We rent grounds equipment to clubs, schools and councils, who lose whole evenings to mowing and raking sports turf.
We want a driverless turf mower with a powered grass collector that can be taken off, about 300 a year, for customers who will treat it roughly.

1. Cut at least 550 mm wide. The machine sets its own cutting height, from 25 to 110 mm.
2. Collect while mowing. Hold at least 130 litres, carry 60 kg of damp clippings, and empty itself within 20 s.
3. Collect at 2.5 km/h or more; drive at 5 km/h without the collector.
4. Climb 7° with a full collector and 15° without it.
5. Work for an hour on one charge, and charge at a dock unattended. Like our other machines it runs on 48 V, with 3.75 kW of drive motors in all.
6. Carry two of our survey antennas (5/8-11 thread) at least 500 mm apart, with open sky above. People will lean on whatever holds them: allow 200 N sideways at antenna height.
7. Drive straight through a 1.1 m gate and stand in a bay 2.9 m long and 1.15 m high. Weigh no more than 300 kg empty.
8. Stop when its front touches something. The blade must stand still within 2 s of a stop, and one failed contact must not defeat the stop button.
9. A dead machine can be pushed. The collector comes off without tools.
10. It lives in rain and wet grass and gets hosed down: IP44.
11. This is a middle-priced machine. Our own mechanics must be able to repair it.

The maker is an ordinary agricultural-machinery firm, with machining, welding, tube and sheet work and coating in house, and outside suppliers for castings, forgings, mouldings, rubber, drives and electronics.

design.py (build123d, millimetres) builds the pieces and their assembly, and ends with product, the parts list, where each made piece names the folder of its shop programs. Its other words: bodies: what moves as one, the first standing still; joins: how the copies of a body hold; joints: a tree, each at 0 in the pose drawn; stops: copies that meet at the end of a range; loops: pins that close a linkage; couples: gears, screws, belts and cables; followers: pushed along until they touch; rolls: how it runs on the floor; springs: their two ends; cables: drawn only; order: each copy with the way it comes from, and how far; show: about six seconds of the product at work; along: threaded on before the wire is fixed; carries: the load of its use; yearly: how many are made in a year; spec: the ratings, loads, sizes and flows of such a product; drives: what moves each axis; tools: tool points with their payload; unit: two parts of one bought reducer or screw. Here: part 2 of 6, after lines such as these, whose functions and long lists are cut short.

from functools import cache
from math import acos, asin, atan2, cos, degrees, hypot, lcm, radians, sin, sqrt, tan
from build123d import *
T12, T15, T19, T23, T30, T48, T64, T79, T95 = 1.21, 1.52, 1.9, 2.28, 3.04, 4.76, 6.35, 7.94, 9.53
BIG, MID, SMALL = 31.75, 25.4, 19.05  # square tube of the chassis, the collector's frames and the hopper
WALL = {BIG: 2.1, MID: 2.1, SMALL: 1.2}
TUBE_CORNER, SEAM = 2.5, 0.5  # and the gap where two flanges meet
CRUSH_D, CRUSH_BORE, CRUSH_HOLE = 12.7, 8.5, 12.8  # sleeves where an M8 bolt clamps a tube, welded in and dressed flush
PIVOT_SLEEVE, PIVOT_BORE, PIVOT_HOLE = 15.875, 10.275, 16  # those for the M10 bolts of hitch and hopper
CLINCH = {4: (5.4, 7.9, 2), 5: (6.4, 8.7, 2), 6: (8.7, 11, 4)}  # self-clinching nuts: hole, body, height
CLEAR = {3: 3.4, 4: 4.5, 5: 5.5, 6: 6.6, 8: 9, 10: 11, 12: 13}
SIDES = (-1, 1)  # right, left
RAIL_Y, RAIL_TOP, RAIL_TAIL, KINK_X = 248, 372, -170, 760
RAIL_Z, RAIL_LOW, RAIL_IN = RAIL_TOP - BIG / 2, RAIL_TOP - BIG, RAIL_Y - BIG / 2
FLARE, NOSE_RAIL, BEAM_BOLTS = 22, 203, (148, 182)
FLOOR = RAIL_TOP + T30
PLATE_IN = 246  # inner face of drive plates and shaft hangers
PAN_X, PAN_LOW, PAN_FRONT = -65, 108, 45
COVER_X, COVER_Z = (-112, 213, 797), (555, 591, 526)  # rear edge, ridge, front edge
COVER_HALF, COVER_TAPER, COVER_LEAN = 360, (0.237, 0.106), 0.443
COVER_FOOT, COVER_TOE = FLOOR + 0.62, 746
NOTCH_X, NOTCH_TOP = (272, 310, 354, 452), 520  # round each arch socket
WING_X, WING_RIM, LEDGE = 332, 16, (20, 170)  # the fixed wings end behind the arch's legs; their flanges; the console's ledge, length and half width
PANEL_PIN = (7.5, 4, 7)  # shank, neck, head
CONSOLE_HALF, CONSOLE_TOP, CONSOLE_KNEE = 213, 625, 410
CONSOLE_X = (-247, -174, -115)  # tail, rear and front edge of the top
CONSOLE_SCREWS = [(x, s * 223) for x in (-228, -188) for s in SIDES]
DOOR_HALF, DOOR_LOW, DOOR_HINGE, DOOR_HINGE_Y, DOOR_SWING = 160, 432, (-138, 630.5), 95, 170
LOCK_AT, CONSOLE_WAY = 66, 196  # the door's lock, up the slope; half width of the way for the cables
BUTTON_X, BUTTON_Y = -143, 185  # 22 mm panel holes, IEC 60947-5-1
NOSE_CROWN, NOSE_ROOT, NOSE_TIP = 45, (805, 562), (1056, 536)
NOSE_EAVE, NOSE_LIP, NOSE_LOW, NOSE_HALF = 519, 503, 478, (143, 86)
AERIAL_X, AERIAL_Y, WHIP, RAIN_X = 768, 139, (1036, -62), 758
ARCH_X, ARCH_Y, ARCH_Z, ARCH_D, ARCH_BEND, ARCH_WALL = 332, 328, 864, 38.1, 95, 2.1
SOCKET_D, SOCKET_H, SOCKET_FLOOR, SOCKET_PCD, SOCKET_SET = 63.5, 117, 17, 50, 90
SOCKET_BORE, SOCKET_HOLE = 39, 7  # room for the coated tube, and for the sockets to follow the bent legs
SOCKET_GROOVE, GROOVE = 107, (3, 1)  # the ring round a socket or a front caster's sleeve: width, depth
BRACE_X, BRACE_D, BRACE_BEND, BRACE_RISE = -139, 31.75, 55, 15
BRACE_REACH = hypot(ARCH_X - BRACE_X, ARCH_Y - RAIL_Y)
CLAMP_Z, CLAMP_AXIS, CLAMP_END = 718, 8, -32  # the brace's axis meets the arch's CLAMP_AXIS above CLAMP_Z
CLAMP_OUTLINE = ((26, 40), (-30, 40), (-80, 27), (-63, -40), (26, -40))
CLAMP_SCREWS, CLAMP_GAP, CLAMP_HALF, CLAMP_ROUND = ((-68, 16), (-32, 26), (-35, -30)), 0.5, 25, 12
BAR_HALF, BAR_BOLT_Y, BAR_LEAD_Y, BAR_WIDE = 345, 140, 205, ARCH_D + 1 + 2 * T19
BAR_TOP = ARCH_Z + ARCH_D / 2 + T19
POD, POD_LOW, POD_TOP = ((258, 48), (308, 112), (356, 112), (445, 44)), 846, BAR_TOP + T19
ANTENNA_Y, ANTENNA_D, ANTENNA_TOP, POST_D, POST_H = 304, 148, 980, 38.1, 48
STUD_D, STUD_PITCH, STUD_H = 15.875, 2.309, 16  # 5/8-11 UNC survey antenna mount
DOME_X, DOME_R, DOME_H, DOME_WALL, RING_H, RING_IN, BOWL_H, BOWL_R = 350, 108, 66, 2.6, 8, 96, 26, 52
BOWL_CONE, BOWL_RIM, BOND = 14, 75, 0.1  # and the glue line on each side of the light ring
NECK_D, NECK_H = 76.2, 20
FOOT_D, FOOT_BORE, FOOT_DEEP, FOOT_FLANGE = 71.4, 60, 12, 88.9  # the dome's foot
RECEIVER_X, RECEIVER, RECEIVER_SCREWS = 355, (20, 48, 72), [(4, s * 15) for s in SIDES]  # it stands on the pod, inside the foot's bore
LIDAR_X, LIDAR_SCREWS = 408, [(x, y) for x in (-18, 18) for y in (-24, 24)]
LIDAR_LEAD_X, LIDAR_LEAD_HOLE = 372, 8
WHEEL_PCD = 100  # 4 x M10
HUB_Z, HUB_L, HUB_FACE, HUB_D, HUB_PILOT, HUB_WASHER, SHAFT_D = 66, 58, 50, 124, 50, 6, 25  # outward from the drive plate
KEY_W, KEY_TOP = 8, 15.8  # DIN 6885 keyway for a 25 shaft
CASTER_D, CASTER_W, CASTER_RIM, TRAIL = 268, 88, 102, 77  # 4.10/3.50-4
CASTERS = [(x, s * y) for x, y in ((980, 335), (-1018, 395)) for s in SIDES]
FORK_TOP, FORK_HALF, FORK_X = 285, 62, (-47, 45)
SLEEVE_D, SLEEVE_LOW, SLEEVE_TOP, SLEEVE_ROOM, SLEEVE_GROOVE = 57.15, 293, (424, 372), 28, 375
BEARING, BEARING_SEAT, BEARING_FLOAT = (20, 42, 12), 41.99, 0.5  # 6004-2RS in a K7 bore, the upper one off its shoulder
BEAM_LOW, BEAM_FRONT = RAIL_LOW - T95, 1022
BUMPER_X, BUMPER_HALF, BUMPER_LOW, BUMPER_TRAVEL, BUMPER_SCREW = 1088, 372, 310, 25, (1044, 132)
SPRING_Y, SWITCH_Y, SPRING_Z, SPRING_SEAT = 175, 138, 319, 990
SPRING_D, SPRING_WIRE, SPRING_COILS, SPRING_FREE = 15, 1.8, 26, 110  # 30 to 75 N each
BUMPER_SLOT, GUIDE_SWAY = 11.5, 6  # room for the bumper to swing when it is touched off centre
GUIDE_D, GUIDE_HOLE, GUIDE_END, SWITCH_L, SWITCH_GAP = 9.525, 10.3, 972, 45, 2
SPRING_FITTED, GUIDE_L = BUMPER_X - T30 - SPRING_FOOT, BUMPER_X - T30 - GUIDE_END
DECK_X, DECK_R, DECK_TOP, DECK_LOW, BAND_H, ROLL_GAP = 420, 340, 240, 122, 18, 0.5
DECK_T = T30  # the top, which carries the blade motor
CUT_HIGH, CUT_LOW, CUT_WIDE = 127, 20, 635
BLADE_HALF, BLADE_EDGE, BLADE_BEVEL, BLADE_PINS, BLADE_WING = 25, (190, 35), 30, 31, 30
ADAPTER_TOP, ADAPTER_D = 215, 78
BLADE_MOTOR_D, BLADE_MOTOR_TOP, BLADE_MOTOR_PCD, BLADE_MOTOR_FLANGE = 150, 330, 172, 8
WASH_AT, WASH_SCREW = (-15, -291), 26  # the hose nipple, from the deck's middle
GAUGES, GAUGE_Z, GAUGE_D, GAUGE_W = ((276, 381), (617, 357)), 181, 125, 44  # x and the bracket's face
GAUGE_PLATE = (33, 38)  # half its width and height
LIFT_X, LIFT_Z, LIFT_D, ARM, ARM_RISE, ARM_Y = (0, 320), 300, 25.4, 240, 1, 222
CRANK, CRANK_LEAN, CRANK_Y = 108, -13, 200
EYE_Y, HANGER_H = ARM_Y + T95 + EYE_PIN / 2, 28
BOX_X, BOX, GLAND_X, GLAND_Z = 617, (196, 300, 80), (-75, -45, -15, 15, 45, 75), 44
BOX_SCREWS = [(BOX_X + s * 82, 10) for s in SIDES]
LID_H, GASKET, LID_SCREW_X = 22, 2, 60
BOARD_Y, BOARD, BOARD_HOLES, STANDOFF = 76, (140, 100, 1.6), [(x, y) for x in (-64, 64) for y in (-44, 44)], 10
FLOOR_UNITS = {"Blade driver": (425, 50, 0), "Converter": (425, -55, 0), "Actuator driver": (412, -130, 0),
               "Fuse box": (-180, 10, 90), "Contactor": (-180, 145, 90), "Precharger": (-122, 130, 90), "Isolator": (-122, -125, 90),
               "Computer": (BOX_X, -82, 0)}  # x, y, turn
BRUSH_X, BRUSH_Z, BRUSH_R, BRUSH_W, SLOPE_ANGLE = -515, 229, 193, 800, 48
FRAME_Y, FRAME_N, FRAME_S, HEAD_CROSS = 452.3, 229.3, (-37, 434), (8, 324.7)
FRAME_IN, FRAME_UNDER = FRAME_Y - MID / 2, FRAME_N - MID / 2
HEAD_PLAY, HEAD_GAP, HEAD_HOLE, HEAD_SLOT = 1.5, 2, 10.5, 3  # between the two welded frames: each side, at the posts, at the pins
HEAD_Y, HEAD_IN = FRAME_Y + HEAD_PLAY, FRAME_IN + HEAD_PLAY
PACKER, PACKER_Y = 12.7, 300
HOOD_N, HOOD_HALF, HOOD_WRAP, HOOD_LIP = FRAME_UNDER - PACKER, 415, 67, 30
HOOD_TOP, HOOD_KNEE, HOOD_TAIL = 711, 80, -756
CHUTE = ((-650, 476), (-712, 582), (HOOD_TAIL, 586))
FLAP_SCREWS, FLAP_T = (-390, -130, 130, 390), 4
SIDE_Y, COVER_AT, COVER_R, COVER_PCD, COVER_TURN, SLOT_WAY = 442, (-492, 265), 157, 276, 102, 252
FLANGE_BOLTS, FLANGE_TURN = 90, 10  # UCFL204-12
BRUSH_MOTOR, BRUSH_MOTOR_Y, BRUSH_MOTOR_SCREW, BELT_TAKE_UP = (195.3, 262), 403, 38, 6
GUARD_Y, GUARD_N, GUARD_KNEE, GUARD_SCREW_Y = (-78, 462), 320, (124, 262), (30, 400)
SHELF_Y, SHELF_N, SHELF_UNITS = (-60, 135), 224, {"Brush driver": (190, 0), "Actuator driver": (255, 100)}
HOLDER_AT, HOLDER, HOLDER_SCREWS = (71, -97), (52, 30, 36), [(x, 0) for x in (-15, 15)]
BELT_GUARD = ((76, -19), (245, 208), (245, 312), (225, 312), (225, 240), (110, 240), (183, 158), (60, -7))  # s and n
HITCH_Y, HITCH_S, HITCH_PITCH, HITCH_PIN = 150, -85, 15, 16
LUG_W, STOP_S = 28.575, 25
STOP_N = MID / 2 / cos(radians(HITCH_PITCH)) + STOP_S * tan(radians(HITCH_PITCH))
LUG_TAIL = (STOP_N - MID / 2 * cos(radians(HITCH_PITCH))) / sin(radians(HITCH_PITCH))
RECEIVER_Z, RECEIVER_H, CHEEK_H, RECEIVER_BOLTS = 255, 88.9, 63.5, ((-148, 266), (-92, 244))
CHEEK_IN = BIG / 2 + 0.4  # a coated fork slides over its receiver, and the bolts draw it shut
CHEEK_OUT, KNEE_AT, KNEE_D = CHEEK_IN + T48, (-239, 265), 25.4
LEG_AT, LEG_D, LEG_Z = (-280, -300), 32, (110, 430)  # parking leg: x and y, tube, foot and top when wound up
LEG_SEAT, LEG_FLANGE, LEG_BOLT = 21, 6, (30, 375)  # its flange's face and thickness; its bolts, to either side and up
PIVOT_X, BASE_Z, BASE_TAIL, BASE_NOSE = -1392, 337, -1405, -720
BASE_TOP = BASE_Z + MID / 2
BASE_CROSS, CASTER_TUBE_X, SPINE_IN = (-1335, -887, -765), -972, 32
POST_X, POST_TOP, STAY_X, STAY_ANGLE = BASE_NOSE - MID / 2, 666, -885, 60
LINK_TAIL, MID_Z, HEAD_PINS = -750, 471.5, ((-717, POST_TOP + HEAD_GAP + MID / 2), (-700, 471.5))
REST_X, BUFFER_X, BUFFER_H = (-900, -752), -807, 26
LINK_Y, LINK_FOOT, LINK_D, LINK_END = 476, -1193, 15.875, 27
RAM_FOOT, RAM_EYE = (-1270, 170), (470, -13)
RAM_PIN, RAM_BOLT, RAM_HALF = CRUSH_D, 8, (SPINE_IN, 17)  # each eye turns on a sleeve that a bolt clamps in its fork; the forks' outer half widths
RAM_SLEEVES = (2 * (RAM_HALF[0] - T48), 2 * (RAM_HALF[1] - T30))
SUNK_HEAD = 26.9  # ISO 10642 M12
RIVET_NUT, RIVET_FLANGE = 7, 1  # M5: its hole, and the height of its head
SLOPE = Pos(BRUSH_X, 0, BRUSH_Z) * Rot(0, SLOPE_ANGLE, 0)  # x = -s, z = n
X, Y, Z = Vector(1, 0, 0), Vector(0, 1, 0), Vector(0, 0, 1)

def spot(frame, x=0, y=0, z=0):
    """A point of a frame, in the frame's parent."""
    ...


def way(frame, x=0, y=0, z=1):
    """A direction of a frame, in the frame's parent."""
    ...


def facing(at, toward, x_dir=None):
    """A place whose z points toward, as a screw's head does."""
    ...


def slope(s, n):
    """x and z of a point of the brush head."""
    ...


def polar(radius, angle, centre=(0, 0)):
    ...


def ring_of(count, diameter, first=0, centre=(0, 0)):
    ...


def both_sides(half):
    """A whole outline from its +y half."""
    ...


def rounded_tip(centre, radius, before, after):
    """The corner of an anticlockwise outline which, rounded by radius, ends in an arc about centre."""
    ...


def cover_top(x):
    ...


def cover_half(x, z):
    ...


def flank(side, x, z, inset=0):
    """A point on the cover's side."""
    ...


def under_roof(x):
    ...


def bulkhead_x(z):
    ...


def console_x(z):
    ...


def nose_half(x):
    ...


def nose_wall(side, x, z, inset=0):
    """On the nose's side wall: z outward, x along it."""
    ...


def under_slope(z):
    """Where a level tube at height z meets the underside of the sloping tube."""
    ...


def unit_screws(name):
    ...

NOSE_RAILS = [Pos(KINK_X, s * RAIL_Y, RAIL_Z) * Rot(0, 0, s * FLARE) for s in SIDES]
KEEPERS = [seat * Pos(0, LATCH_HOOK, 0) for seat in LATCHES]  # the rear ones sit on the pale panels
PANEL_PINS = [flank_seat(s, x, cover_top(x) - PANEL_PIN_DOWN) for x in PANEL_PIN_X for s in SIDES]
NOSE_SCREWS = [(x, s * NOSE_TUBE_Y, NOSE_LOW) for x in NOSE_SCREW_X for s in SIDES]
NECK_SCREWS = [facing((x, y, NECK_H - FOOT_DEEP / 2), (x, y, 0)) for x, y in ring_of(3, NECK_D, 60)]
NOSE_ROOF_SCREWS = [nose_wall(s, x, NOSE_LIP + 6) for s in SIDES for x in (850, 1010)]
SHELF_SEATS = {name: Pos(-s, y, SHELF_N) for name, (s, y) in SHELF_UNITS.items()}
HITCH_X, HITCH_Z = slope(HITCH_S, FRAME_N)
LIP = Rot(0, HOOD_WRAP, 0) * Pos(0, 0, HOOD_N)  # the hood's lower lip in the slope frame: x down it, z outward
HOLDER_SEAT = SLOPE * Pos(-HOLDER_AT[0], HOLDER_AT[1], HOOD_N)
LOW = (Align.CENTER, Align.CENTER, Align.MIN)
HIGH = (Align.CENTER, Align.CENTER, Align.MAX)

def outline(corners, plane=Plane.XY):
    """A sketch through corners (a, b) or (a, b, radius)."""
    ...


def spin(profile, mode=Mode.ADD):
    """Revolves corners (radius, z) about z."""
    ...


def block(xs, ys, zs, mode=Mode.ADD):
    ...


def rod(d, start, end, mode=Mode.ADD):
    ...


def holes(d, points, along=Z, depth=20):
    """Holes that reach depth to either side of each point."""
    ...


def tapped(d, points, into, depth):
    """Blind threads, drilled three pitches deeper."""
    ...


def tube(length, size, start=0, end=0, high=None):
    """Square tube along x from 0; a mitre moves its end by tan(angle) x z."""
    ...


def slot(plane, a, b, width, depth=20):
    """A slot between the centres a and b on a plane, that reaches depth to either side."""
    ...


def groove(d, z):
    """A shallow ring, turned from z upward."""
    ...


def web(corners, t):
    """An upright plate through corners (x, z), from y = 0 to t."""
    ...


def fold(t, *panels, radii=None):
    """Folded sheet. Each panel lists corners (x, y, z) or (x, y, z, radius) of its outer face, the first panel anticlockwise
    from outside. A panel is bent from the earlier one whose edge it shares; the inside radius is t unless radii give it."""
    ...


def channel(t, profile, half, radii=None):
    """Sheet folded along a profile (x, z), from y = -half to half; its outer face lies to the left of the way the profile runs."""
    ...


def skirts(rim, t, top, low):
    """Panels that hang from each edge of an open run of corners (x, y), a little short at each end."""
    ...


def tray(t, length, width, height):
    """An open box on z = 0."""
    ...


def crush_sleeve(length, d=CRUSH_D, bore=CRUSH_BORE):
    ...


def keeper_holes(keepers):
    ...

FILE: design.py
def notch_liner(side):
    """Stands on the floor behind an arch socket, and closes the notch between wing and cover."""
    snug, clear, top = 1.72, 3, NOTCH_TOP - 8  # how far it lies inside the wing's face, and inside the cover's
    x0, x1, x2, x3 = NOTCH_X[0] - 4, NOTCH_X[1] - 4, NOTCH_X[2] + 8, NOTCH_X[3] + 4

    def back(x, inset, z):
        return x, flank(side, x, NOTCH_TOP + 2, inset)[1], z

    def cheek(x, foot, inset):
        high, toe = Vector(back(x, inset, NOTCH_TOP + 2)), Vector(flank(side, foot, FLOOR, inset))
        return [back(x, inset, FLOOR), back(x, inset, top - 14), tuple(high + (toe - high) * ((high.Z - top + 14) / (high.Z - FLOOR))), tuple(toe)]
    with BuildPart() as part:
        fold(T15, [back(x1, snug, FLOOR), back(x1, snug, top + 6), back(x2, clear, top + 6), back(x2, clear, FLOOR)][::side], cheek(x1, x0, snug), cheek(x2, x3, clear))
    return part.part


def make_right_liner():
    return notch_liner(-1)


def make_left_liner():
    return notch_liner(1)


def pale_panel(side):
    """It hangs on the cover, clear of the floor, so that its latch draws the roof down."""
    rear, front, foot, k = COVER_X[0], COVER_X[1] - 1, COVER_FOOT + 1.5, side > 0
    corners = ((rear, foot), (front, foot), (front, cover_top(front) - 1), (rear, cover_top(rear) - 1))
    with BuildPart() as part:
        fold(T15, [(*flank(side, x, z), 2) for x, z in corners][::-side])
        keeper_holes([KEEPERS[k]])
        holes(PANEL_PIN[0], [pin.position for pin in PANEL_PINS[k::2]], way(KEEPERS[k]), 4)
    return part.part


def make_right_panel():
    return pale_panel(-1)


def make_left_panel():
    return pale_panel(1)


CONSOLE_FACE = facing((CONSOLE_X[0], 0, CONSOLE_KNEE), (CONSOLE_KNEE - CONSOLE_TOP, 0, CONSOLE_X[1] - CONSOLE_X[0]), -Y)  # y up the slope


def make_console():
    tail, edge, front = CONSOLE_X
    half, foot, gap = CONSOLE_HALF, FLOOR + T19, T19 + SEAM
    high, knee = CONSOLE_TOP - gap, CONSOLE_KNEE + 7

    def strip(a, b):
        return [(a[0], half, a[1]), (a[0], -half, a[1]), (b[0], -half, b[1]), (b[0], half, b[1])]
    with BuildPart() as part:
        fold(T19, strip((tail, CONSOLE_KNEE), (edge, CONSOLE_TOP)), strip((edge, CONSOLE_TOP), (front, CONSOLE_TOP)), strip((tail, CONSOLE_KNEE), (tail, FLOOR + SEAM)),
             *[[(x, s * half, z) for x, z in ((console_x(knee), knee), (console_x(high), high), (front, high), (front, foot), (console_x(knee), foot))] for s in SIDES],
             *[[(x, s * y, foot) for x, y in ((console_x(knee), half), (front, half), (front, half + 18), (console_x(knee), half + 18))] for s in SIDES])
        holes(22.3, [(BUTTON_X, s * BUTTON_Y, CONSOLE_TOP) for s in SIDES], depth=3)
        holes(CLEAR[5], [(x, y, FLOOR) for x, y in CONSOLE_SCREWS], depth=3)
        with BuildSketch(Plane(CONSOLE_FACE)):  # service opening behind the door
            with Locations((0, 128)):
                RectangleRounded(2 * DOOR_HALF - 36, 156, 10)
        extrude(amount=-T19, mode=Mode.SUBTRACT)
    return part.part


def make_console_back():
    """Shuts the console above the cover, and the cover beside the console, against rain; the roof rests on its ledge"""
    x, foot = CONSOLE_X[2] + T19, cover_half(COVER_X[0], FLOOR) - 1
    side = [(CONSOLE_WAY, under_roof(x)), (CONSOLE_WAY, FLOOR), (foot, FLOOR), (CONSOLE_HALF, FLOOR + (foot - CONSOLE_HALF) / COVER_LEAN), (CONSOLE_HALF, CONSOLE_TOP)]
    with BuildPart() as part:
        fold(T19, [(x, y, z) for y, z in [*side, *[(-y, z) for y, z in reversed(side)]]],
             [(a, s * LEDGE[1], under_roof(a)) for a, s in ((x, -1), (x, 1), (x + LEDGE[0], 1), (x + LEDGE[0], -1))])
    return part.part


def make_console_door():
    out, top = T19 / way(CONSOLE_FACE).X, CONSOLE_TOP + T19
    with BuildPart() as part:
        channel(T19, [(console_x(DOOR_LOW) + out, DOOR_LOW), (console_x(top) + out, top), (DOOR_HINGE[0] - 7, top)], DOOR_HALF)
        holes(16.3, [spot(CONSOLE_FACE, 0, LOCK_AT)], way(CONSOLE_FACE), 4)
    return part.part


def make_nose_roof():
    (x0, z0), (x1, z1) = NOSE_ROOT, NOSE_TIP
    heel, end = (768, 121, 532.5), x1 - T15 - SEAM

    def crown(x, y):
        return x, y, z0 + (z1 - z0) * (x - x0) / (x1 - x0)

    def pitch(s, x, y):
        """A point of the sloping facet, which falls from the crown to the eave at the root."""
        return x, s * y, crown(x, 0)[2] - (z0 - NOSE_EAVE) * (y - NOSE_CROWN) / (NOSE_HALF[0] - NOSE_CROWN)

    def rim(s, x):
        return pitch(s, x, nose_half(x))
    with BuildPart() as part:
        fold(T15, [crown(x0, -NOSE_CROWN), crown(x1, -NOSE_CROWN), crown(x1, NOSE_CROWN), crown(x0, NOSE_CROWN)],
             [crown(x0, -NOSE_CROWN), crown(x0, NOSE_CROWN), (heel[0], heel[1] - 6, heel[2]), (heel[0], 6 - heel[1], heel[2])],
             [crown(x1, -NOSE_CROWN), crown(x1, NOSE_CROWN), (x1, NOSE_HALF[1] - 2, NOSE_EAVE - 2), (x1, NOSE_HALF[1] - 2, NOSE_LIP), (x1, 2 - NOSE_HALF[1], NOSE_LIP), (x1, 2 - NOSE_HALF[1], NOSE_EAVE - 2)],
             *[[pitch(s, x0 + 1, NOSE_CROWN), pitch(s, end, NOSE_CROWN), rim(s, end), rim(s, x0), pitch(s, x0 - 6, heel[1] + 4), pitch(s, heel[0] + 3, heel[1] - 1)] for s in SIDES],
             *[[rim(s, x0), rim(s, end), (end, s * nose_half(end), NOSE_LIP), (x0, s * nose_half(x0), NOSE_LIP)] for s in SIDES])
        for seat in NOSE_ROOF_SCREWS:
            holes(CLEAR[4], [seat.position], way(seat), 3)
    return part.part


def make_nose_pan():
    rear, front, top, inset = bulkhead_x(NOSE_LOW) + 2, NOSE_TIP[0] - 4, NOSE_EAVE - 4, T15 * hypot(1, nose_half(1) - nose_half(0))

    def wall(s, x, z, less=0):
        return x, s * (nose_half(x) - inset - less), z
    with BuildPart() as part:
        fold(T15, [wall(-1, rear, NOSE_LOW), wall(1, rear, NOSE_LOW), wall(1, front, NOSE_LOW), wall(-1, front, NOSE_LOW)],
             [wall(s, front, z, 2) for s, z in ((-1, NOSE_LOW), (1, NOSE_LOW), (1, top), (-1, top))],
             *[[wall(s, rear, NOSE_LOW), wall(s, front, NOSE_LOW), wall(s, front, top), wall(s, bulkhead_x(top) + 2, top)] for s in SIDES])
        for seat in NOSE_ROOF_SCREWS:
            holes(CLINCH[4][0], [seat.position], way(seat), 5)
        for s in SIDES:
            holes(6, [nose_wall(s, 830, NOSE_LOW + 14).position], way(nose_wall(s, 0, 0)), 5)  # light strip's lead
        holes(CLEAR[5], NOSE_SCREWS, depth=3)
        holes(8.5, [(*WHIP, NOSE_LOW)], depth=3)
    return part.part


# ================================================================ mower: arch and sensors
@cache
def make_arch_socket():
    r, bore = SOCKET_D / 2, SOCKET_BORE / 2
    with BuildPart() as part:
        spin([(12, 0), (r, 0), (r, SOCKET_H - 3), (r - 3, SOCKET_H), (bore + 1, SOCKET_H), (bore, SOCKET_H - 1), (bore, SOCKET_FLOOR), (12, SOCKET_FLOOR)])
        groove(SOCKET_D, SOCKET_GROOVE)
        tapped(6, ring_of(3, SOCKET_PCD), Z, 13)
        rod(8, (0, 0, SOCKET_SET), (-r, 0, SOCKET_SET), Mode.SUBTRACT)
    return part.part


def bent_tube(path, d, wall):
    with BuildSketch(Plane(path @ 0, z_dir=path % 0)) as section:
        Circle(d / 2)
        Circle(d / 2 - wall, mode=Mode.SUBTRACT)
    sweep(section.sketch, path)


ARCH_LEG = ARCH_Z - RAIL_TOP - SOCKET_FLOOR
ARCH_WAYS = ((0, 14), (-BAR_LEAD_Y, 12), (BAR_LEAD_Y, 12))  # y and size of the holes for cables


def make_arch():
    """About the middle of its top."""
    with BuildLine() as path:
        FilletPolyline((0, -ARCH_Y, -ARCH_LEG), (0, -ARCH_Y, 0), (0, ARCH_Y, 0), (0, ARCH_Y, -ARCH_LEG), radius=ARCH_BEND)
    with BuildPart() as part:
        bent_tube(path.wire(), ARCH_D, ARCH_WALL)
        holes(CLEAR[6], [(0, s * BAR_BOLT_Y, 0) for s in SIDES], X, ARCH_D)
        for y, d in ARCH_WAYS:
            rod(d, (0, y, 0), (0, y, ARCH_D), Mode.SUBTRACT)
    return part.part


BRACE_LEG = CLAMP_Z + CLAMP_AXIS - BRACE_REACH * tan(radians(BRACE_RISE)) - FLOOR
BRACE_RUN = (BRACE_REACH + CLAMP_END) / cos(radians(BRACE_RISE))


@cache
def make_arch_brace():
    x, z = polar(BRACE_RUN, BRACE_RISE, (0, BRACE_LEG))
    with BuildLine() as path:
        FilletPolyline((0, 0, 0), (0, 0, BRACE_LEG), (x, 0, z), radius=BRACE_BEND)
    with BuildPart() as part:
        bent_tube(path.wire(), BRACE_D, ARCH_WALL)
    return part.part


def clamp_half(side):
    """Lies in x and y with its grooves up; the split plane is z = CLAMP_GAP."""
    deep = CLAMP_HALF - CLAMP_GAP
    with BuildPart() as part:
        extrude(outline([(x, side * y) for x, y in CLAMP_OUTLINE]), deep, dir=-Z)
        fillet(part.edges().group_by(Axis.Z)[0].sort_by(Axis.X)[-1], CLAMP_ROUND)
        holes(ARCH_D, [(0, 0, CLAMP_GAP)], Y, 50)
        rod(BRACE_D, (0, side * CLAMP_AXIS, CLAMP_GAP), (*polar(100, 180 + side * BRACE_RISE, (0, side * CLAMP_AXIS)), CLAMP_GAP), Mode.SUBTRACT)
        holes(5 if side > 0 else CLEAR[5], [(x, side * y) for x, y in CLAMP_SCREWS], depth=30)
    return part.part


@cache
def make_clamp_left_half():
    return clamp_half(1)


@cache
def make_clamp_right_half():
    return clamp_half(-1)


def make_antenna_bar():
    """About the middle of its top face."""
    half, axis = BAR_WIDE / 2, ARCH_Z - BAR_TOP
    with BuildPart() as part:
        fold(T19, [(-half, -BAR_HALF, 0), (half, -BAR_HALF, 0), (half, BAR_HALF, 0), (-half, BAR_HALF, 0)],
             *[[(s * half, y, z) for z, y in both_sides([(0, BAR_HALF), (-17, BAR_HALF), (-33, 235)])] for s in SIDES])
        holes(CLEAR[6], [(0, s * BAR_BOLT_Y, axis) for s in SIDES], X, 30)
        holes(CLEAR[8], [(0, s * ANTENNA_Y) for s in SIDES])
        holes(12, [(0, s * BAR_LEAD_Y) for s in SIDES])  # antenna leads
        holes(24, [(0, 0)], depth=3)  # cable way
    return part.part


def make_sensor_pod():
    rim = both_sides(POD)[::-1]
    with BuildPart() as part:
        fold(T19, [(x, y, POD_TOP) for x, y in rim], *skirts(rim[2:6], T19, POD_TOP, POD_LOW), *skirts(rim[6:] + rim[:2], T19, POD_TOP, POD_LOW))
        holes(CLEAR[3], [(LIDAR_X + x, y, POD_TOP) for x, y in LIDAR_SCREWS], depth=3)
        holes(24, [(ARCH_X, 0, POD_TOP)], depth=3)  # cable ways
        holes(LIDAR_LEAD_HOLE, [(LIDAR_LEAD_X, 0, POD_TOP)], depth=3)
        holes(CLEAR[3], [(RECEIVER_X + x, y, POD_TOP) for x, y in RECEIVER_SCREWS], depth=3)
    return part.part


def make_dome_neck():
    with BuildPart() as part:
        Cylinder(NECK_D / 2, NECK_H, align=LOW)
        holes(NECK_D - 2 * ARCH_WALL, [(0, 0)], depth=NECK_H)
        for seat in NECK_SCREWS:
            holes(CLEAR[4], [seat.position], way(seat), 5)
    return part.part


FOOT_TAPS = [seat * Pos(0, 0, (FOOT_D - NECK_D) / 2) for seat in NECK_SCREWS]


def make_dome_foot():
    """In the neck's frame: after three screws the bonded dome lifts off with it, over the receiver and its plugs"""
    r, low, top = FOOT_D / 2, NECK_H - FOOT_DEEP, NECK_H + T48
    with BuildPart() as part:
        spin([(FOOT_BORE / 2, low), (r - 1, low), (r, low + 1), (r, NECK_H), (FOOT_FLANGE / 2, NECK_H), (FOOT_FLANGE / 2, top), (FOOT_BORE / 2, top)])
        for seat in FOOT_TAPS:
            holes(4, [seat.position], way(seat), 8)
    return part.part


def bowl_corners(wall, top=BOWL_H):
    """A flat bottom, a shallow cone and a steep rim, from the axis outward, wall inside the outer face."""
    cone, rim = radians(BOWL_CONE), radians(BOWL_RIM)
    knee = (DOME_R - BOWL_R - BOWL_H / tan(rim)) / (1 / tan(cone) - 1 / tan(rim))
    x, z = polar(wall / cos((rim - cone) / 2), 90 + (BOWL_CONE + BOWL_RIM) / 2, (BOWL_R + knee / tan(cone), knee))
    return [(0, wall), (BOWL_R - wall * tan(cone / 2), wall, 20 - wall), (x, z, 12 - wall), (x + (top - z) / tan(rim), top)]


def make_dome_bowl():
    with BuildPart() as part:
        spin([*bowl_corners(0), *reversed(bowl_corners(DOME_WALL))])
        holes(FOOT_BORE, [(0, 0)])
    return part.part


def make_light_ring():
    with BuildPart() as part:
        Cylinder(DOME_R, RING_H, align=LOW)
        holes(2 * RING_IN, [(0, 0)])
    return part.part


def dome_shape(wall, mode=Mode.ADD):
    """A shallow crown on a well-rounded shoulder."""
    shoulder, flare = 46, 8  # its radius, and the draft at the rim
    cx, cz = DOME_R - shoulder * cos(radians(flare)), -shoulder * sin(radians(flare))
    rise = DOME_H - cz - shoulder
    crown = (cx ** 2 + rise ** 2) / (2 * rise) + shoulder
    blend = degrees(atan2(crown - shoulder - rise, cx))
    with BuildSketch(Plane.XZ) as section:
        with BuildLine():
            side = CenterArc((cx, cz), shoulder - wall, foot := degrees(asin(-cz / (shoulder - wall))), blend - foot)
            top = CenterArc((0, DOME_H - crown), crown - wall, blend, 90 - blend)
            Polyline(top @ 1, (0, 0), side @ 0)
        make_face()
    revolve(section.sketch, Axis.Z, mode=mode)


def make_dome():
    with BuildPart() as part:
        dome_shape(0)
        dome_shape(DOME_WALL, Mode.SUBTRACT)
    return part.part


@cache
def make_antenna_post():
    r, top = POST_D / 2, POST_H + STUD_H
    with BuildPart() as part:
        spin([(0, 0), (r - 1, 0), (r, 1), (r, POST_H - 1), (r - 1, POST_H), (6.3, POST_H), (6.3, POST_H + 4), (STUD_D / 2, POST_H + 4), (STUD_D / 2, top - 1.5), (STUD_D / 2 - 1.5, top), (0, top)])
        tapped(8, [(0, 0)], Z, 18)
    return part.part


# ================================================================ mower: wheels, front beam, bumper
@cache
def make_wheel_hub():
    r, face = SHAFT_D / 2, HUB_FACE
    with BuildPart() as part:
        spin([(r + 0.5, 0), (22, 0), (23, 1), (23, face - 12), (HUB_D / 2, face - 12), (HUB_D / 2, face), (HUB_PILOT / 2, face), (HUB_PILOT / 2, HUB_L - 1),
              (HUB_PILOT / 2 - 1, HUB_L), (r + 0.5, HUB_L), (r, HUB_L - 0.5), (r, 0.5)])
        block((0, KEY_TOP), (-KEY_W / 2, KEY_W / 2), (0, HUB_L), Mode.SUBTRACT)
        holes(10, [(x, y, face) for x, y in ring_of(4, WHEEL_PCD)])
    return part.part


@cache
def make_fork_leg():
    """About the swivel axis, at the turf. The fork is welded from three plates"""
    rear, front = FORK_X
    axle, heel, knee = (-TRAIL, CASTER_D / 2), (rear, FORK_TOP - 16), (front, FORK_TOP - 30)
    with BuildPart() as part:
        web([(front, FORK_TOP - T64 / 2), (rear, FORK_TOP - T64 / 2), heel, rounded_tip(axle, 24, heel, knee), knee], T64)
        holes(12.5, [(axle[0], 0, axle[1])], Y)
    return part.part


@cache
def make_fork_crown():
    with BuildPart() as part:
        block(FORK_X, (T64 - FORK_HALF, FORK_HALF - T64), (FORK_TOP - T64, FORK_TOP))
        holes(12.5, [(0, 0, FORK_TOP)])
    return part.part


def stem_top(k):
    """Top of the upper bearing, which the stem's screw draws down on the spacer."""
    return SLEEVE_TOP[k] - SLEEVE_ROOM + BEARING[2]


def caster_stem(k):
    top, seat, r = stem_top(k) - 0.5 - FORK_TOP, SLEEVE_LOW - FORK_TOP, BEARING[0] / 2
    with BuildPart() as part:
        spin([(0, 0), (21, 0), (21, seat - 2), (13, seat - 2), (13, seat), (r, seat), (r, top - 1), (r - 1, top), (0, top)])
        tapped(12, [(0, 0)], Z, 22)
        tapped(8, [(0, 0, top)], -Z, 17)
    return part.part


@cache
def make_front_stem():
    return caster_stem(0)


@cache
def make_rear_stem():
    return caster_stem(1)


def bearing_spacer(k):
    """Between the inner rings"""
    with BuildPart() as part:
        Cylinder(MID / 2, stem_top(k) - SLEEVE_LOW - 2 * BEARING[2], align=LOW)
        holes(MID - 2 * ARCH_WALL, [(0, 0)], depth=SLEEVE_TOP[k])
    return part.part


@cache
def make_front_spacer():
    return bearing_spacer(0)


@cache
def make_rear_spacer():
    return bearing_spacer(1)


def caster_sleeve(k):
    top, r, seat = SLEEVE_TOP[k] - SLEEVE_LOW, SLEEVE_D / 2, BEARING_SEAT / 2
    shoulder = top - SLEEVE_ROOM - BEARING_FLOAT
    with BuildPart() as part:
        spin([(seat + 0.5, 0), (r - 1, 0), (r, 1), (r, top - 1), (r - 1, top), (seat + 0.5, top), (seat, top - 0.5), (seat, shoulder),
              (18.5, shoulder), (18.5, BEARING[2]), (seat, BEARING[2]), (seat, 0.5)])
        if k == 0:
            groove(SLEEVE_D, SLEEVE_GROOVE - SLEEVE_LOW)
    return part.part


@cache
def make_front_sleeve():
    return caster_sleeve(0)


@cache
def make_rear_sleeve():
    return caster_sleeve(1)


def make_front_beam():
    x, y = BUMPER_SCREW
    half = [(BEAM_FRONT, y - 38), (x + 14, y - 26, 8), (x + 14, y + 26, 8), (BEAM_FRONT, y + 38), (BEAM_FRONT, 300, 30), (1014, CASTERS[1][1], 2), (925, CASTERS[1][1], 30), (876, 316, 15), (884, 250, 30), (965, 75, 30)]
    with BuildPart() as part:
        extrude(outline(both_sides(half)), T95, dir=Z)
        holes(SLEEVE_D, CASTERS[:2])  # saddles for the sleeves
        holes(CLEAR[8], [(spot(rail, d).X, spot(rail, d).Y) for rail in NOSE_RAILS for d in BEAM_BOLTS])
        holes(8, [(x, s * y) for s in SIDES])
    return part.part


@cache
def make_bumper_lug():
    """Seat of a bumper spring, with a switch beside it. Its slot holds the guide up and down, and leaves it free sideways"""
    top, switch = BEAM_LOW - SPRING_Z, SWITCH_Y - SPRING_Y
    with BuildPart() as part:
        web([(switch - 22, top), (switch - 15, -15, 6), (15, -15, 6), (22, top)], T48)
        slot(Plane.XZ, (-GUIDE_SWAY, 0), (GUIDE_SWAY, 0), GUIDE_HOLE)
        holes(12.3, [(switch, 0, 0)], Y)
    return part.part


def make_bumper():
    top, x, y = RAIL_LOW + T30, *BUMPER_SCREW
    rim = [(BUMPER_X - 18, -BUMPER_HALF), (BUMPER_X, 52 - BUMPER_HALF), (BUMPER_X, BUMPER_HALF - 52), (BUMPER_X - 18, BUMPER_HALF)]
    back = [(BUMPER_X - 34, BUMPER_HALF), (BUMPER_X - 34, 230), (1028, 170)]
    with BuildPart() as part:
        fold(T30, [(a, b, top) for a, b in rim + both_sides(back)], *skirts(rim, T30, top, BUMPER_LOW))
        with BuildSketch(Plane.XY.offset(top)):
            with Locations(*[(x + BUMPER_TRAVEL / 2, s * y) for s in SIDES]):
                SlotOverall(BUMPER_TRAVEL + 10.3, BUMPER_SLOT)
        extrude(amount=-T30, mode=Mode.SUBTRACT)
    return part.part


@cache
def make_spring_guide():
    with BuildPart() as part:
        Cylinder(GUIDE_D / 2, GUIDE_L, align=LOW)
        tapped(5, [(0, 0, GUIDE_L)], -Z, 12)
    return part.part


def make_switch_bar():
    """On the guides' tails. Both switches see it at rest, and lose it as the bumper gives"""
    with BuildPart() as part:
        with BuildSketch():
            RectangleRounded(2 * SPRING_Y + 20, 20, 4)
        extrude(amount=T30)
        holes(CLEAR[5], [(s * SPRING_Y, 0) for s in SIDES])
    return part.part


@cache
def make_bumper_spring():
    with BuildPart() as part:
        Cylinder(SPRING_D / 2, SPRING_FITTED, align=LOW)
        holes(SPRING_D - 2 * SPRING_WIRE, [(0, 0)], depth=SPRING_FITTED)
    return part.part


# ================================================================ mower: deck, blade, lift
def make_deck_top():
    with BuildPart() as part:
        Cylinder(DECK_R - 1, DECK_T, align=HIGH)
        holes(50, [(0, 0)])
        holes(12, ring_of(4, BLADE_MOTOR_PCD, 45))
        holes(10, [WASH_AT])
        holes(CLEAR[5], ring_of(2, 2 * WASH_SCREW, 0, WASH_AT))
    return part.part


def hoop(radius, height):
    """Rolled strip with its seam at the rear."""
    gap = degrees(ROLL_GAP / radius)
    revolve(outline([(radius - T23, 0), (radius, 0), (radius, height), (radius - T23, height)], Plane.XZ.rotated((0, 0, 180 + gap / 2))), Axis.Z, 360 - gap)


def make_deck_skirt():
    with BuildPart() as part:
        hoop(DECK_R, DECK_TOP - DECK_T - DECK_LOW)
    return part.part


def make_deck_band():
    with BuildPart() as part:
        hoop(DECK_R + 0.1 + T23, BAND_H)
    return part.part


def make_motor_ring():
    with BuildPart() as part:
        Cylinder(BLADE_MOTOR_PCD / 2 + 24, T79, align=LOW)
        holes(100, [(0, 0)])
        holes(8, ring_of(4, BLADE_MOTOR_PCD, 45))
    return part.part


@cache
def make_gauge_plate():
    """About the gauge wheel's axle, on the face that carries it."""
    with BuildPart() as part:
        Box(2 * GAUGE_PLATE[0], 2 * GAUGE_PLATE[1], T48, align=HIGH)
        holes(12.5, [(0, 0)])
    return part.part


def gauge_shelf(k):
    """Two of them carry a gauge plate; the deck lies toward -y."""
    x, y = GAUGES[k]
    with BuildPart() as part:
        block((-GAUGE_PLATE[0], GAUGE_PLATE[0]), (-T48, -125), (-T30 / 2, T30 / 2))
        holes(2 * DECK_R, [(DECK_X - x, -y)])
    return part.part


@cache
def make_rear_gauge_shelf():
    return gauge_shelf(0)


@cache
def make_front_gauge_shelf():
    return gauge_shelf(1)


@cache
def make_deck_hanger():
    with BuildPart() as part:
        channel(T48, [(-27, 0), (-27, HANGER_H), (27, HANGER_H), (27, 0)], 16)
        holes(CLEAR[10], [(0, 0, HANGER_H)])  # two nuts on the rod end level the deck
    return part.part


def make_blade(bevel=True):
    """Cutting edges lead clockwise, seen from above, so that the drag tightens its bolt; the wings behind them lift the grass"""
    (root, edge), half = BLADE_EDGE, BLADE_HALF
    tip = round(sqrt((CUT_WIDE / 2) ** 2 - edge ** 2), 1)
    end = [(tip, half), (tip, -edge), (root, -edge), (root - 20, -half)]
    wing_y, wing_z = polar(32, BLADE_WING, (half, 0))
    with BuildPart() as part:
        fold(T48, [(s * x, s * y, 0) for s in SIDES for x, y in end],
             *[[(s * x, s * y, z) for x, y, z in ((root + 15, half, 0), (tip - 3, half, 0), (tip - 3, wing_y, wing_z), (root + 15, wing_y, wing_z))] for s in SIDES], radii=[12, 12])
        holes(SHAFT_D + 0.2, [(0, 0)])
        holes(CLEAR[6], [(s * BLADE_PINS, 0) for s in SIDES])
        for s in SIDES if bevel else ():
            wedge = [(s * edge, 0), (s * edge, T48), (s * (edge - T48 / tan(radians(BLADE_BEVEL))), T48)]
            extrude(outline(wedge, Plane.YZ), tip, dir=X * -s, mode=Mode.SUBTRACT)
    return part.part


def make_blade_adapter():
    r, top = SHAFT_D / 2, ADAPTER_TOP - CUT_HIGH - T48
    with BuildPart() as part:
        spin([(r + 0.5, 0), (ADAPTER_D / 2, 0), (ADAPTER_D / 2, 10), (22, 10), (22, top - 1), (21, top), (r + 0.5, top), (r, top - 0.5), (r, 0.5)])
        block((0, KEY_TOP), (-KEY_W / 2, KEY_W / 2), (0, top), Mode.SUBTRACT)
        holes(6, [(s * BLADE_PINS, 0) for s in SIDES])
    return part.part


def make_blade_washer():
    """Its spigot centres the blade in the adapter. The screw's head is sunk, so the gauge wheels touch first"""
    r, sink, bore = SHAFT_D / 2 - 0.05, SUNK_HEAD / 2, CLEAR[12] / 2
    with BuildPart() as part:
        spin([(bore, sink - bore - 5), (sink, -5), (24, -5), (25, -4), (25, 0), (r, 0), (r, 8), (r - 0.8, 8.8), (bore, 8.8)])
    return part.part


LIFT_HALF = PLATE_IN - 1.7  # 0.7 off each bush's flange


@cache
def make_lift_shaft():
    with BuildPart() as part:
        rod(LIFT_D, (-LIFT_HALF, 0, 0), (LIFT_HALF, 0, 0))
        for s in SIDES:
            tapped(12, [(s * LIFT_HALF, 0, 0)], X * -s, 22)
    return part.part


def lever(length):
    with BuildSketch(Plane.XZ) as sketch:
        Circle(22)
        Polygon((0, -17), (length, -12), (length, 12), (0, 17), align=None)
        with Locations((length, 0)):
            Circle(12)
    extrude(sketch.sketch, T95 / 2, both=True)
    holes(LIFT_D + 0.2, [(0, 0, 0)], Y)
    holes(8, [(length, 0, 0)], Y)


@cache
def make_lift_arm():
    with BuildPart() as part:
        lever(ARM)
    return part.part


@cache
def make_lift_crank():
    with BuildPart() as part:
        lever(CRANK)
    return part.part


def make_tie_rod():
    length = LIFT_X[1] - LIFT_X[0]
    with BuildPart() as part:
        with BuildSketch(Plane.XZ):
            with Locations((length / 2, 0)):
                SlotCenterToCenter(length, 28)
        extrude(amount=T95, dir=Y)
        holes(10, [(0, 0, 0), (length, 0, 0)], Y)
    return part.part


# ================================================================ mower: electronics box and hitch arms
LID_SCREWS = [facing((x, s * (BOX[1] / 2 + T19), BOX[2] - 9), (0, s, 0)) for s in SIDES for x in (-LID_SCREW_X, LID_SCREW_X)]


def make_electronics_box():
    """Its corners and the lid's are drawn as folded, before they are filled with sealant"""
    with BuildPart() as part:
        tray(T19, *BOX)
        holes(CLEAR[5], [(x - BOX_X, y) for x, y in BOX_SCREWS] + [(FLOOR_UNITS["Computer"][0] - BOX_X + x, FLOOR_UNITS["Computer"][1]) for x, _ in unit_screws("Computer")], depth=3)
        holes(4.2, [(x, BOARD_Y + y) for x, y in BOARD_HOLES], depth=3)
        holes(16.2, [(x, BOX[1] / 2, GLAND_Z) for x in GLAND_X], Y, 3)
        holes(CLINCH[4][0], [seat.position for seat in LID_SCREWS], Y, 5)
    return part.part


def make_box_lid():
    """Open side up"""
    with BuildPart() as part:
        tray(T19, BOX[0] + 2 * T19 + 1, BOX[1] + 2 * T19, LID_H)
        holes(CLEAR[4], [(seat.position.X, seat.position.Y, BOX[2] + GASKET + T19 - seat.position.Z) for seat in LID_SCREWS], Y, 3)
    return part.part


def make_lid_gasket():
    """Drawn free, 3 thick; the lid squeezes it to GASKET"""
    with BuildPart() as part:
        with BuildSketch():
            Rectangle(BOX[0] - 1, BOX[1] - 1.6)
            RectangleRounded(BOX[0] - 24, BOX[1] - 24, 5, mode=Mode.SUBTRACT)
        extrude(amount=3)
    return part.part


def make_control_board():
    """The bare board"""
    with BuildPart() as part:
        Box(*BOARD, align=LOW)
        holes(3.2, BOARD_HOLES)
    return part.part


def hitch_knee(n, z):
    """Where a line along the hitch lug, n above its axis, falls to height z."""
    x0, z0 = slope(HITCH_S, FRAME_N + n)
    return x0 + (z0 - z) / tan(radians(SLOPE_ANGLE)), z


@cache
def make_hitch_cheek():
    top, low, half = RECEIVER_Z + CHEEK_H / 2 - 1, RECEIVER_Z - CHEEK_H / 2, STOP_N + T48 + 3
    with BuildPart() as part:
        web([(PAN_X - 8, top, 4), (*hitch_knee(half, top), 20), (*slope(HITCH_S + 28, FRAME_N + half), 14), (*slope(HITCH_S + 28, FRAME_N - half), 20),
             (*hitch_knee(-half, low + 13), 20), (-165, low + 13), (-145, low), (PAN_X - 8, low, 4)], T48)
        holes(HITCH_PIN + 0.3, [(HITCH_X, 0, HITCH_Z)], Y)
        holes(CLEAR[10], [(x, 0, z) for x, z in RECEIVER_BOLTS], Y)
        holes(KNEE_D + 0.2, [(KNEE_AT[0], 0, KNEE_AT[1])], Y)
    return part.part


@cache
def make_hitch_boss():
    """Through the knee of two cheeks, which it holds apart."""
    with BuildPart() as part:
        Cylinder(KNEE_D / 2, 2 * CHEEK_OUT + 4)
    return part.part


@cache
def make_hitch_strap():
    """Ties two cheeks, and stops the collector's pitch both ways."""
    level = RECEIVER_Z + CHEEK_H / 2 - 5
    with BuildPart() as part:
        channel(T48, [slope(HITCH_S + STOP_S, FRAME_N + STOP_N + T48), hitch_knee(STOP_N + T48, level), (RAIL_TAIL - 12, level)], CHEEK_IN)
    return part.part


# ================================================================ collector: base frame
@cache
def make_base_rail():
    with BuildPart() as part:
        tube(BASE_NOSE - BASE_TAIL, MID)
        holes(PIVOT_HOLE, [(PIVOT_X - BASE_TAIL, 0, 0)], Y)
        holes(CRUSH_HOLE, [(LINK_FOOT - BASE_TAIL, 0, 0)], Y)
        holes(4, [(120, 0, -MID / 2)], depth=4)  # vent
    return part.part


def tube_cap(size):
    """Welded flush into a tube's end."""
    side = size - 2 * WALL[size] - 0.2
    with BuildPart() as part:
        with BuildSketch():
            RectangleRounded(side, side, 1.5)
        extrude(amount=-T19)
    return part.part


@cache
def make_frame_cap():
    return tube_cap(MID)


@cache
def make_hopper_cap():
    return tube_cap(SMALL)


@cache
def make_link_sleeve():
    """Stands proud of the base rail, up to the link's eye."""
    return crush_sleeve(LINK_Y - 6.2 - FRAME_IN)


@cache
def make_pivot_sleeve():
    return crush_sleeve(MID, PIVOT_SLEEVE, PIVOT_BORE)


def vented_tube(length, size, start=0, end=0):
    tube(length, size, start, end)
    holes(4, [(length / 2, 0, -size / 2)], depth=4)

@cache
def make_base_cross_tube():
    with BuildPart() as part:
        vented_tube(2 * FRAME_IN, MID)
    return part.part


@cache
def make_spine():
    """Two of them flank the tipping actuator"""
    with BuildPart() as part:
        vented_tube(BASE_CROSS[1] - BASE_CROSS[0] - MID, MID)
    return part.part


@cache
def make_caster_tube():
    with BuildPart() as part:
        vented_tube(FRAME_IN - SPINE_IN - MID, MID)
    return part.part


@cache
def make_caster_plate():
    """About the swivel axis; one lies under and one on the base rail and the caster tube."""
    with BuildPart() as part:
        extrude(outline([(52, -48, 8), (52, 62, 8), (-52, 62, 8), (-52, -48, 40)]), T48 / 2, both=True)
        holes(SLEEVE_D + 0.3, [(0, 0)])
    return part.part


@cache
def make_ram_plate():
    """About the tipping actuator's foot."""
    top = BASE_TOP - 5 - RAM_FOOT[1]
    rear, front = (-42, top - 22), (95, top - 22)
    with BuildPart() as part:
        web([(front[0], top), (rear[0], top), rear, rounded_tip((0, 0), 22, rear, front), front], T48)
        holes(RAM_BOLT + 0.3, [(0, 0, 0)], Y)
    return part.part


def make_ram_foot_sleeve():
    return crush_sleeve(RAM_SLEEVES[0])


def make_ram_eye_sleeve():
    return crush_sleeve(RAM_SLEEVES[1])


@cache
def make_post():
    with BuildPart() as part:
        vented_tube(POST_TOP - BASE_TOP, MID)
    return part.part


STAY_LENGTH = (POST_X - MID / 2 - STAY_X) / cos(radians(STAY_ANGLE))


@cache
def make_post_stay():
    with BuildPart() as part:
        vented_tube(STAY_LENGTH, MID, STAY_ANGLE - 90, STAY_ANGLE)
    return part.part


def post_lug(k):
    """Laps the post's inner face and takes a pin of the brush head; about that pin. The lower one's slot takes up the weldments' scatter."""
    rear = POST_X - MID / 2 + 4 - HEAD_PINS[k][0]
    low = (-50, -16)[k]
    with BuildPart() as part:
        web([(rear, 16, 3), (rear, low, 3), *([(-7, low, 3), (15, -12)] if k == 0 else [(15, low, 8)]), (15, 16, 8)], T64)
        if k == 0:
            holes(HEAD_HOLE, [(0, 0, 0)], Y)
        else:
            slot(Plane.XZ, (0, -HEAD_SLOT / 2), (0, HEAD_SLOT / 2), HEAD_HOLE)
    return part.part


@cache
def make_upper_post_lug():
    return post_lug(0)


@cache
def make_lower_post_lug():
    return post_lug(1)


@cache
def make_rest_bar():
    with BuildPart() as part:
        tube(REST_X[1] - REST_X[0], MID)
        holes(CLEAR[6], [(BUFFER_X - REST_X[0], 0, 0)])
    return part.part


# ================================================================ collector: brush head
@cache
def make_slope_tube():
    with BuildPart() as part:
        vented_tube(FRAME_S[1] - FRAME_S[0], MID)
    return part.part


def head_link(k, tail):
    x, z = HEAD_PINS[k]
    with BuildPart() as part:
        tube(under_slope(z) - tail, MID, end=SLOPE_ANGLE - 90)
        holes(HEAD_HOLE, [(x - tail, 0, 0)], Y)
    return part.part


@cache
def make_upper_link():
    return head_link(0, LINK_TAIL)


@cache
def make_lower_link():
    return head_link(1, BASE_NOSE + HEAD_GAP)


@cache
def make_head_cross_tube():
    """Its +y wall takes the rivet nuts of the motor cover."""
    with BuildPart() as part:
        tube(2 * HEAD_IN, MID)
        holes(RIVET_NUT, [(HEAD_IN + y, MID / 2, 0) for y in GUARD_SCREW_Y], Y, 4)
    return part.part


@cache
def make_hitch_lug():
    """From the lower cross tube, down the slope."""
    pin = HEAD_CROSS[0] - MID / 2 - HITCH_S
    with BuildPart() as part:
        block((0, pin + LUG_TAIL), (-LUG_W / 2, LUG_W / 2), (-MID / 2, MID / 2))
        holes(18, [(pin, 0, 0)], Y)
    return part.part


@cache
def make_hood_packer():
    with BuildPart() as part:
        Box(50, MID, PACKER, align=LOW)
    return part.part


def make_leg_bracket():
    """Sits on the top and front of the lower cross tube; the parking leg is bolted to its right face"""
    x, (dx, z), front, top = LEG_AT[0], LEG_BOLT, HEAD_CROSS[0] - MID / 2, FRAME_N + MID / 2
    with BuildPart() as part:
        web([slope(front + MID, top), slope(front, top), slope(front, FRAME_UNDER), (x - dx - 11, z - 25, 8), (x + dx + 11, z - 25, 8), (x + dx + 11, z + 25, 8)], T64)
        holes(CLEAR[8], [(x + s * dx, 0, z) for s in SIDES], Y)
    return part.part


def hood_line(n):
    """Corners (x, z) of the hood at n from the brush axis, before rounding: lip, wrap, knee, tail."""
    lip = spot(SLOPE * LIP, HOOD_LIP, 0, n - HOOD_N)
    top = HOOD_TOP + n - HOOD_N
    knee = (top - slope(0, n)[1]) / sin(radians(SLOPE_ANGLE))
    return (lip.X, lip.Z), slope(-n * tan(radians(HOOD_WRAP / 2)), n), slope(knee, n), (HOOD_TAIL, top)


def make_hood():
    """Wraps the brush at full width, then narrows to the chute."""
    lip, wrap, knee, tail = hood_line(HOOD_N)
    step = slope(60, HOOD_N)

    def panel(*stations):
        return [(x, y, z) for (x, z), y in stations] + [(x, -y, z) for (x, z), y in reversed(stations)]
    with BuildPart() as part:
        fold(T15, panel((wrap, SIDE_Y), (step, SIDE_Y), (step, HOOD_HALF), (knee, HOOD_HALF)), panel((lip, SIDE_Y), (wrap, SIDE_Y)), panel((knee, HOOD_HALF), (tail, HOOD_HALF)),
             radii=[HOOD_N - T15, HOOD_KNEE - T15])
        holes(CLEAR[5], [spot(SLOPE * LIP, HOOD_LIP / 2 + 3, y) for y in FLAP_SCREWS], way(SLOPE * LIP), 4)
        holes(CLEAR[5], [spot(HOLDER_SEAT, *screw) for screw in HOLDER_SCREWS], way(HOLDER_SEAT), 4)
    return part.part


def shaft_slot():
    """The way in for the rotor's shaft, behind the round cover"""
    with BuildSketch(Plane.XZ) as sketch:
        with Locations(polar(100, SLOT_WAY, (BRUSH_X, BRUSH_Z))):
            SlotCenterToCenter(200, 24, rotation=SLOT_WAY)
    extrude(sketch.sketch, 10, both=True, mode=Mode.SUBTRACT)


@cache
def make_hood_cheek():
    lip, wrap, knee, tail = hood_line(HOOD_N - T15)
    under = [(x - 5, z - 4) for x, z in CHUTE[:2]]
    with BuildPart() as part:
        web([lip, (*wrap, HOOD_N - T15), (*knee, HOOD_KNEE - T15), tail, (HOOD_TAIL, CHUTE[2][1] - 6), under[1], under[0], (-600, 440), (-596, 370), (-650, 290, 60), (-610, 112, 100)], T19)
        shaft_slot()
        holes(22, [(HEAD_PINS[0][0], 0, HEAD_PINS[0][1])], Y)  # the upper pin's way in
    return part.part


def make_chute_floor():
    with BuildPart() as part:
        channel(T15, CHUTE[::-1], HOOD_HALF - T19)
    return part.part


@cache
def make_side_plate():
    top = MID_Z - MID / 2
    with BuildPart() as part:
        with BuildSketch(Plane.XZ):
            add(outline([(-620, top), (-603, 425, 30), (-606, 372), polar(COVER_R, 282, COVER_AT), (-331, 124), (-308, 190, 60), (-308, 300, 60), slope(FRAME_S[0], FRAME_UNDER), (under_slope(top), top)]))
            with Locations(COVER_AT):
                Circle(COVER_R)
                Circle(COVER_PCD / 2 - 20, mode=Mode.SUBTRACT)
        extrude(amount=T48, dir=Y)
        shaft_slot()
        holes(CLINCH[6][0], [(x, 0, z) for x, z in ring_of(6, COVER_PCD, COVER_TURN, COVER_AT)], Y)
    return part.part


@cache
def make_round_cover():
    """About its middle; the bearing sits off centre."""
    axis = (BRUSH_X - COVER_AT[0], BRUSH_Z - COVER_AT[1])
    with BuildPart() as part:
        rod(2 * COVER_R, (0, 0, 0), (0, T30, 0))
        holes(CLEAR[6], [(x, 0, z) for x, z in ring_of(6, COVER_PCD, COVER_TURN)], Y)
        holes(24, [(axis[0], 0, axis[1])], Y)
        holes(CLEAR[10], [(x, 0, z) for x, z in ring_of(2, FLANGE_BOLTS, FLANGE_TURN, axis)], Y)
    return part.part


BETWEEN_CROSS = (-HEAD_CROSS[1] + MID / 2, -HEAD_CROSS[0] - MID / 2)
BRUSH_MOTOR_SCREWS = [(a * BRUSH_MOTOR_SCREW, b * BRUSH_MOTOR_SCREW) for a in SIDES for b in SIDES]


def make_motor_bracket():
    """In the slope frame; its slots, along the belt, set the tension"""
    (upper, lower), x, n = BETWEEN_CROSS, -BRUSH_MOTOR[0], BRUSH_MOTOR[1]
    with BuildPart() as part:
        web([(upper, HOOD_N), (lower, HOOD_N), (lower, FRAME_N + 8), (x + 58, n + 52, 15), (x - 58, n + 52, 15), (upper, FRAME_N + 8)], T64)
        with BuildSketch(Plane.XZ):
            for width, points in ((63, [(0, 0)]), (CLEAR[6], BRUSH_MOTOR_SCREWS)):
                with Locations(*[(x + a, n + b) for a, b in points]):
                    SlotCenterToCenter(BELT_TAKE_UP, width, rotation=degrees(atan2(n, x)))
        extrude(amount=T64, dir=Y, mode=Mode.SUBTRACT)
    return part.part


def make_motor_nut_plate():
    """Slides with the motor, behind the bracket"""
    with BuildPart() as part:
        with BuildSketch():
            RectangleRounded(2 * BRUSH_MOTOR_SCREW + 20, 2 * BRUSH_MOTOR_SCREW + 20, 10)
        extrude(amount=T64)
        holes(66, [(0, 0)])
        holes(6, BRUSH_MOTOR_SCREWS)
    return part.part


def make_belt_guard():
    """In the slope frame. Its web fills the frame's corner beside the belt, and two flanges shut the gap to the hood's cheek"""
    rim = [(-s, n) for s, n in BELT_GUARD]
    with BuildPart() as part:
        fold(T15, [(x, HEAD_IN, n) for x, n in rim], *[[(x, y, n) for x, n, y in panel] for panel in skirts(rim[:3], T15, HEAD_IN, HOOD_HALF + 1.5)])
    return part.part


def make_driver_shelf():
    """In the slope frame"""
    with BuildPart() as part:
        block(BETWEEN_CROSS, SHELF_Y, (SHELF_N - T30, SHELF_N))
        holes(CLINCH[5][0], [spot(seat, *screw) for name, seat in SHELF_SEATS.items() for screw in unit_screws(name)])
    return part.part


GUARD_X = (-HEAD_CROSS[1] - MID / 2 - RIVET_FLANGE - T15, -HEAD_CROSS[0] + MID / 2 + RIVET_FLANGE + T15)
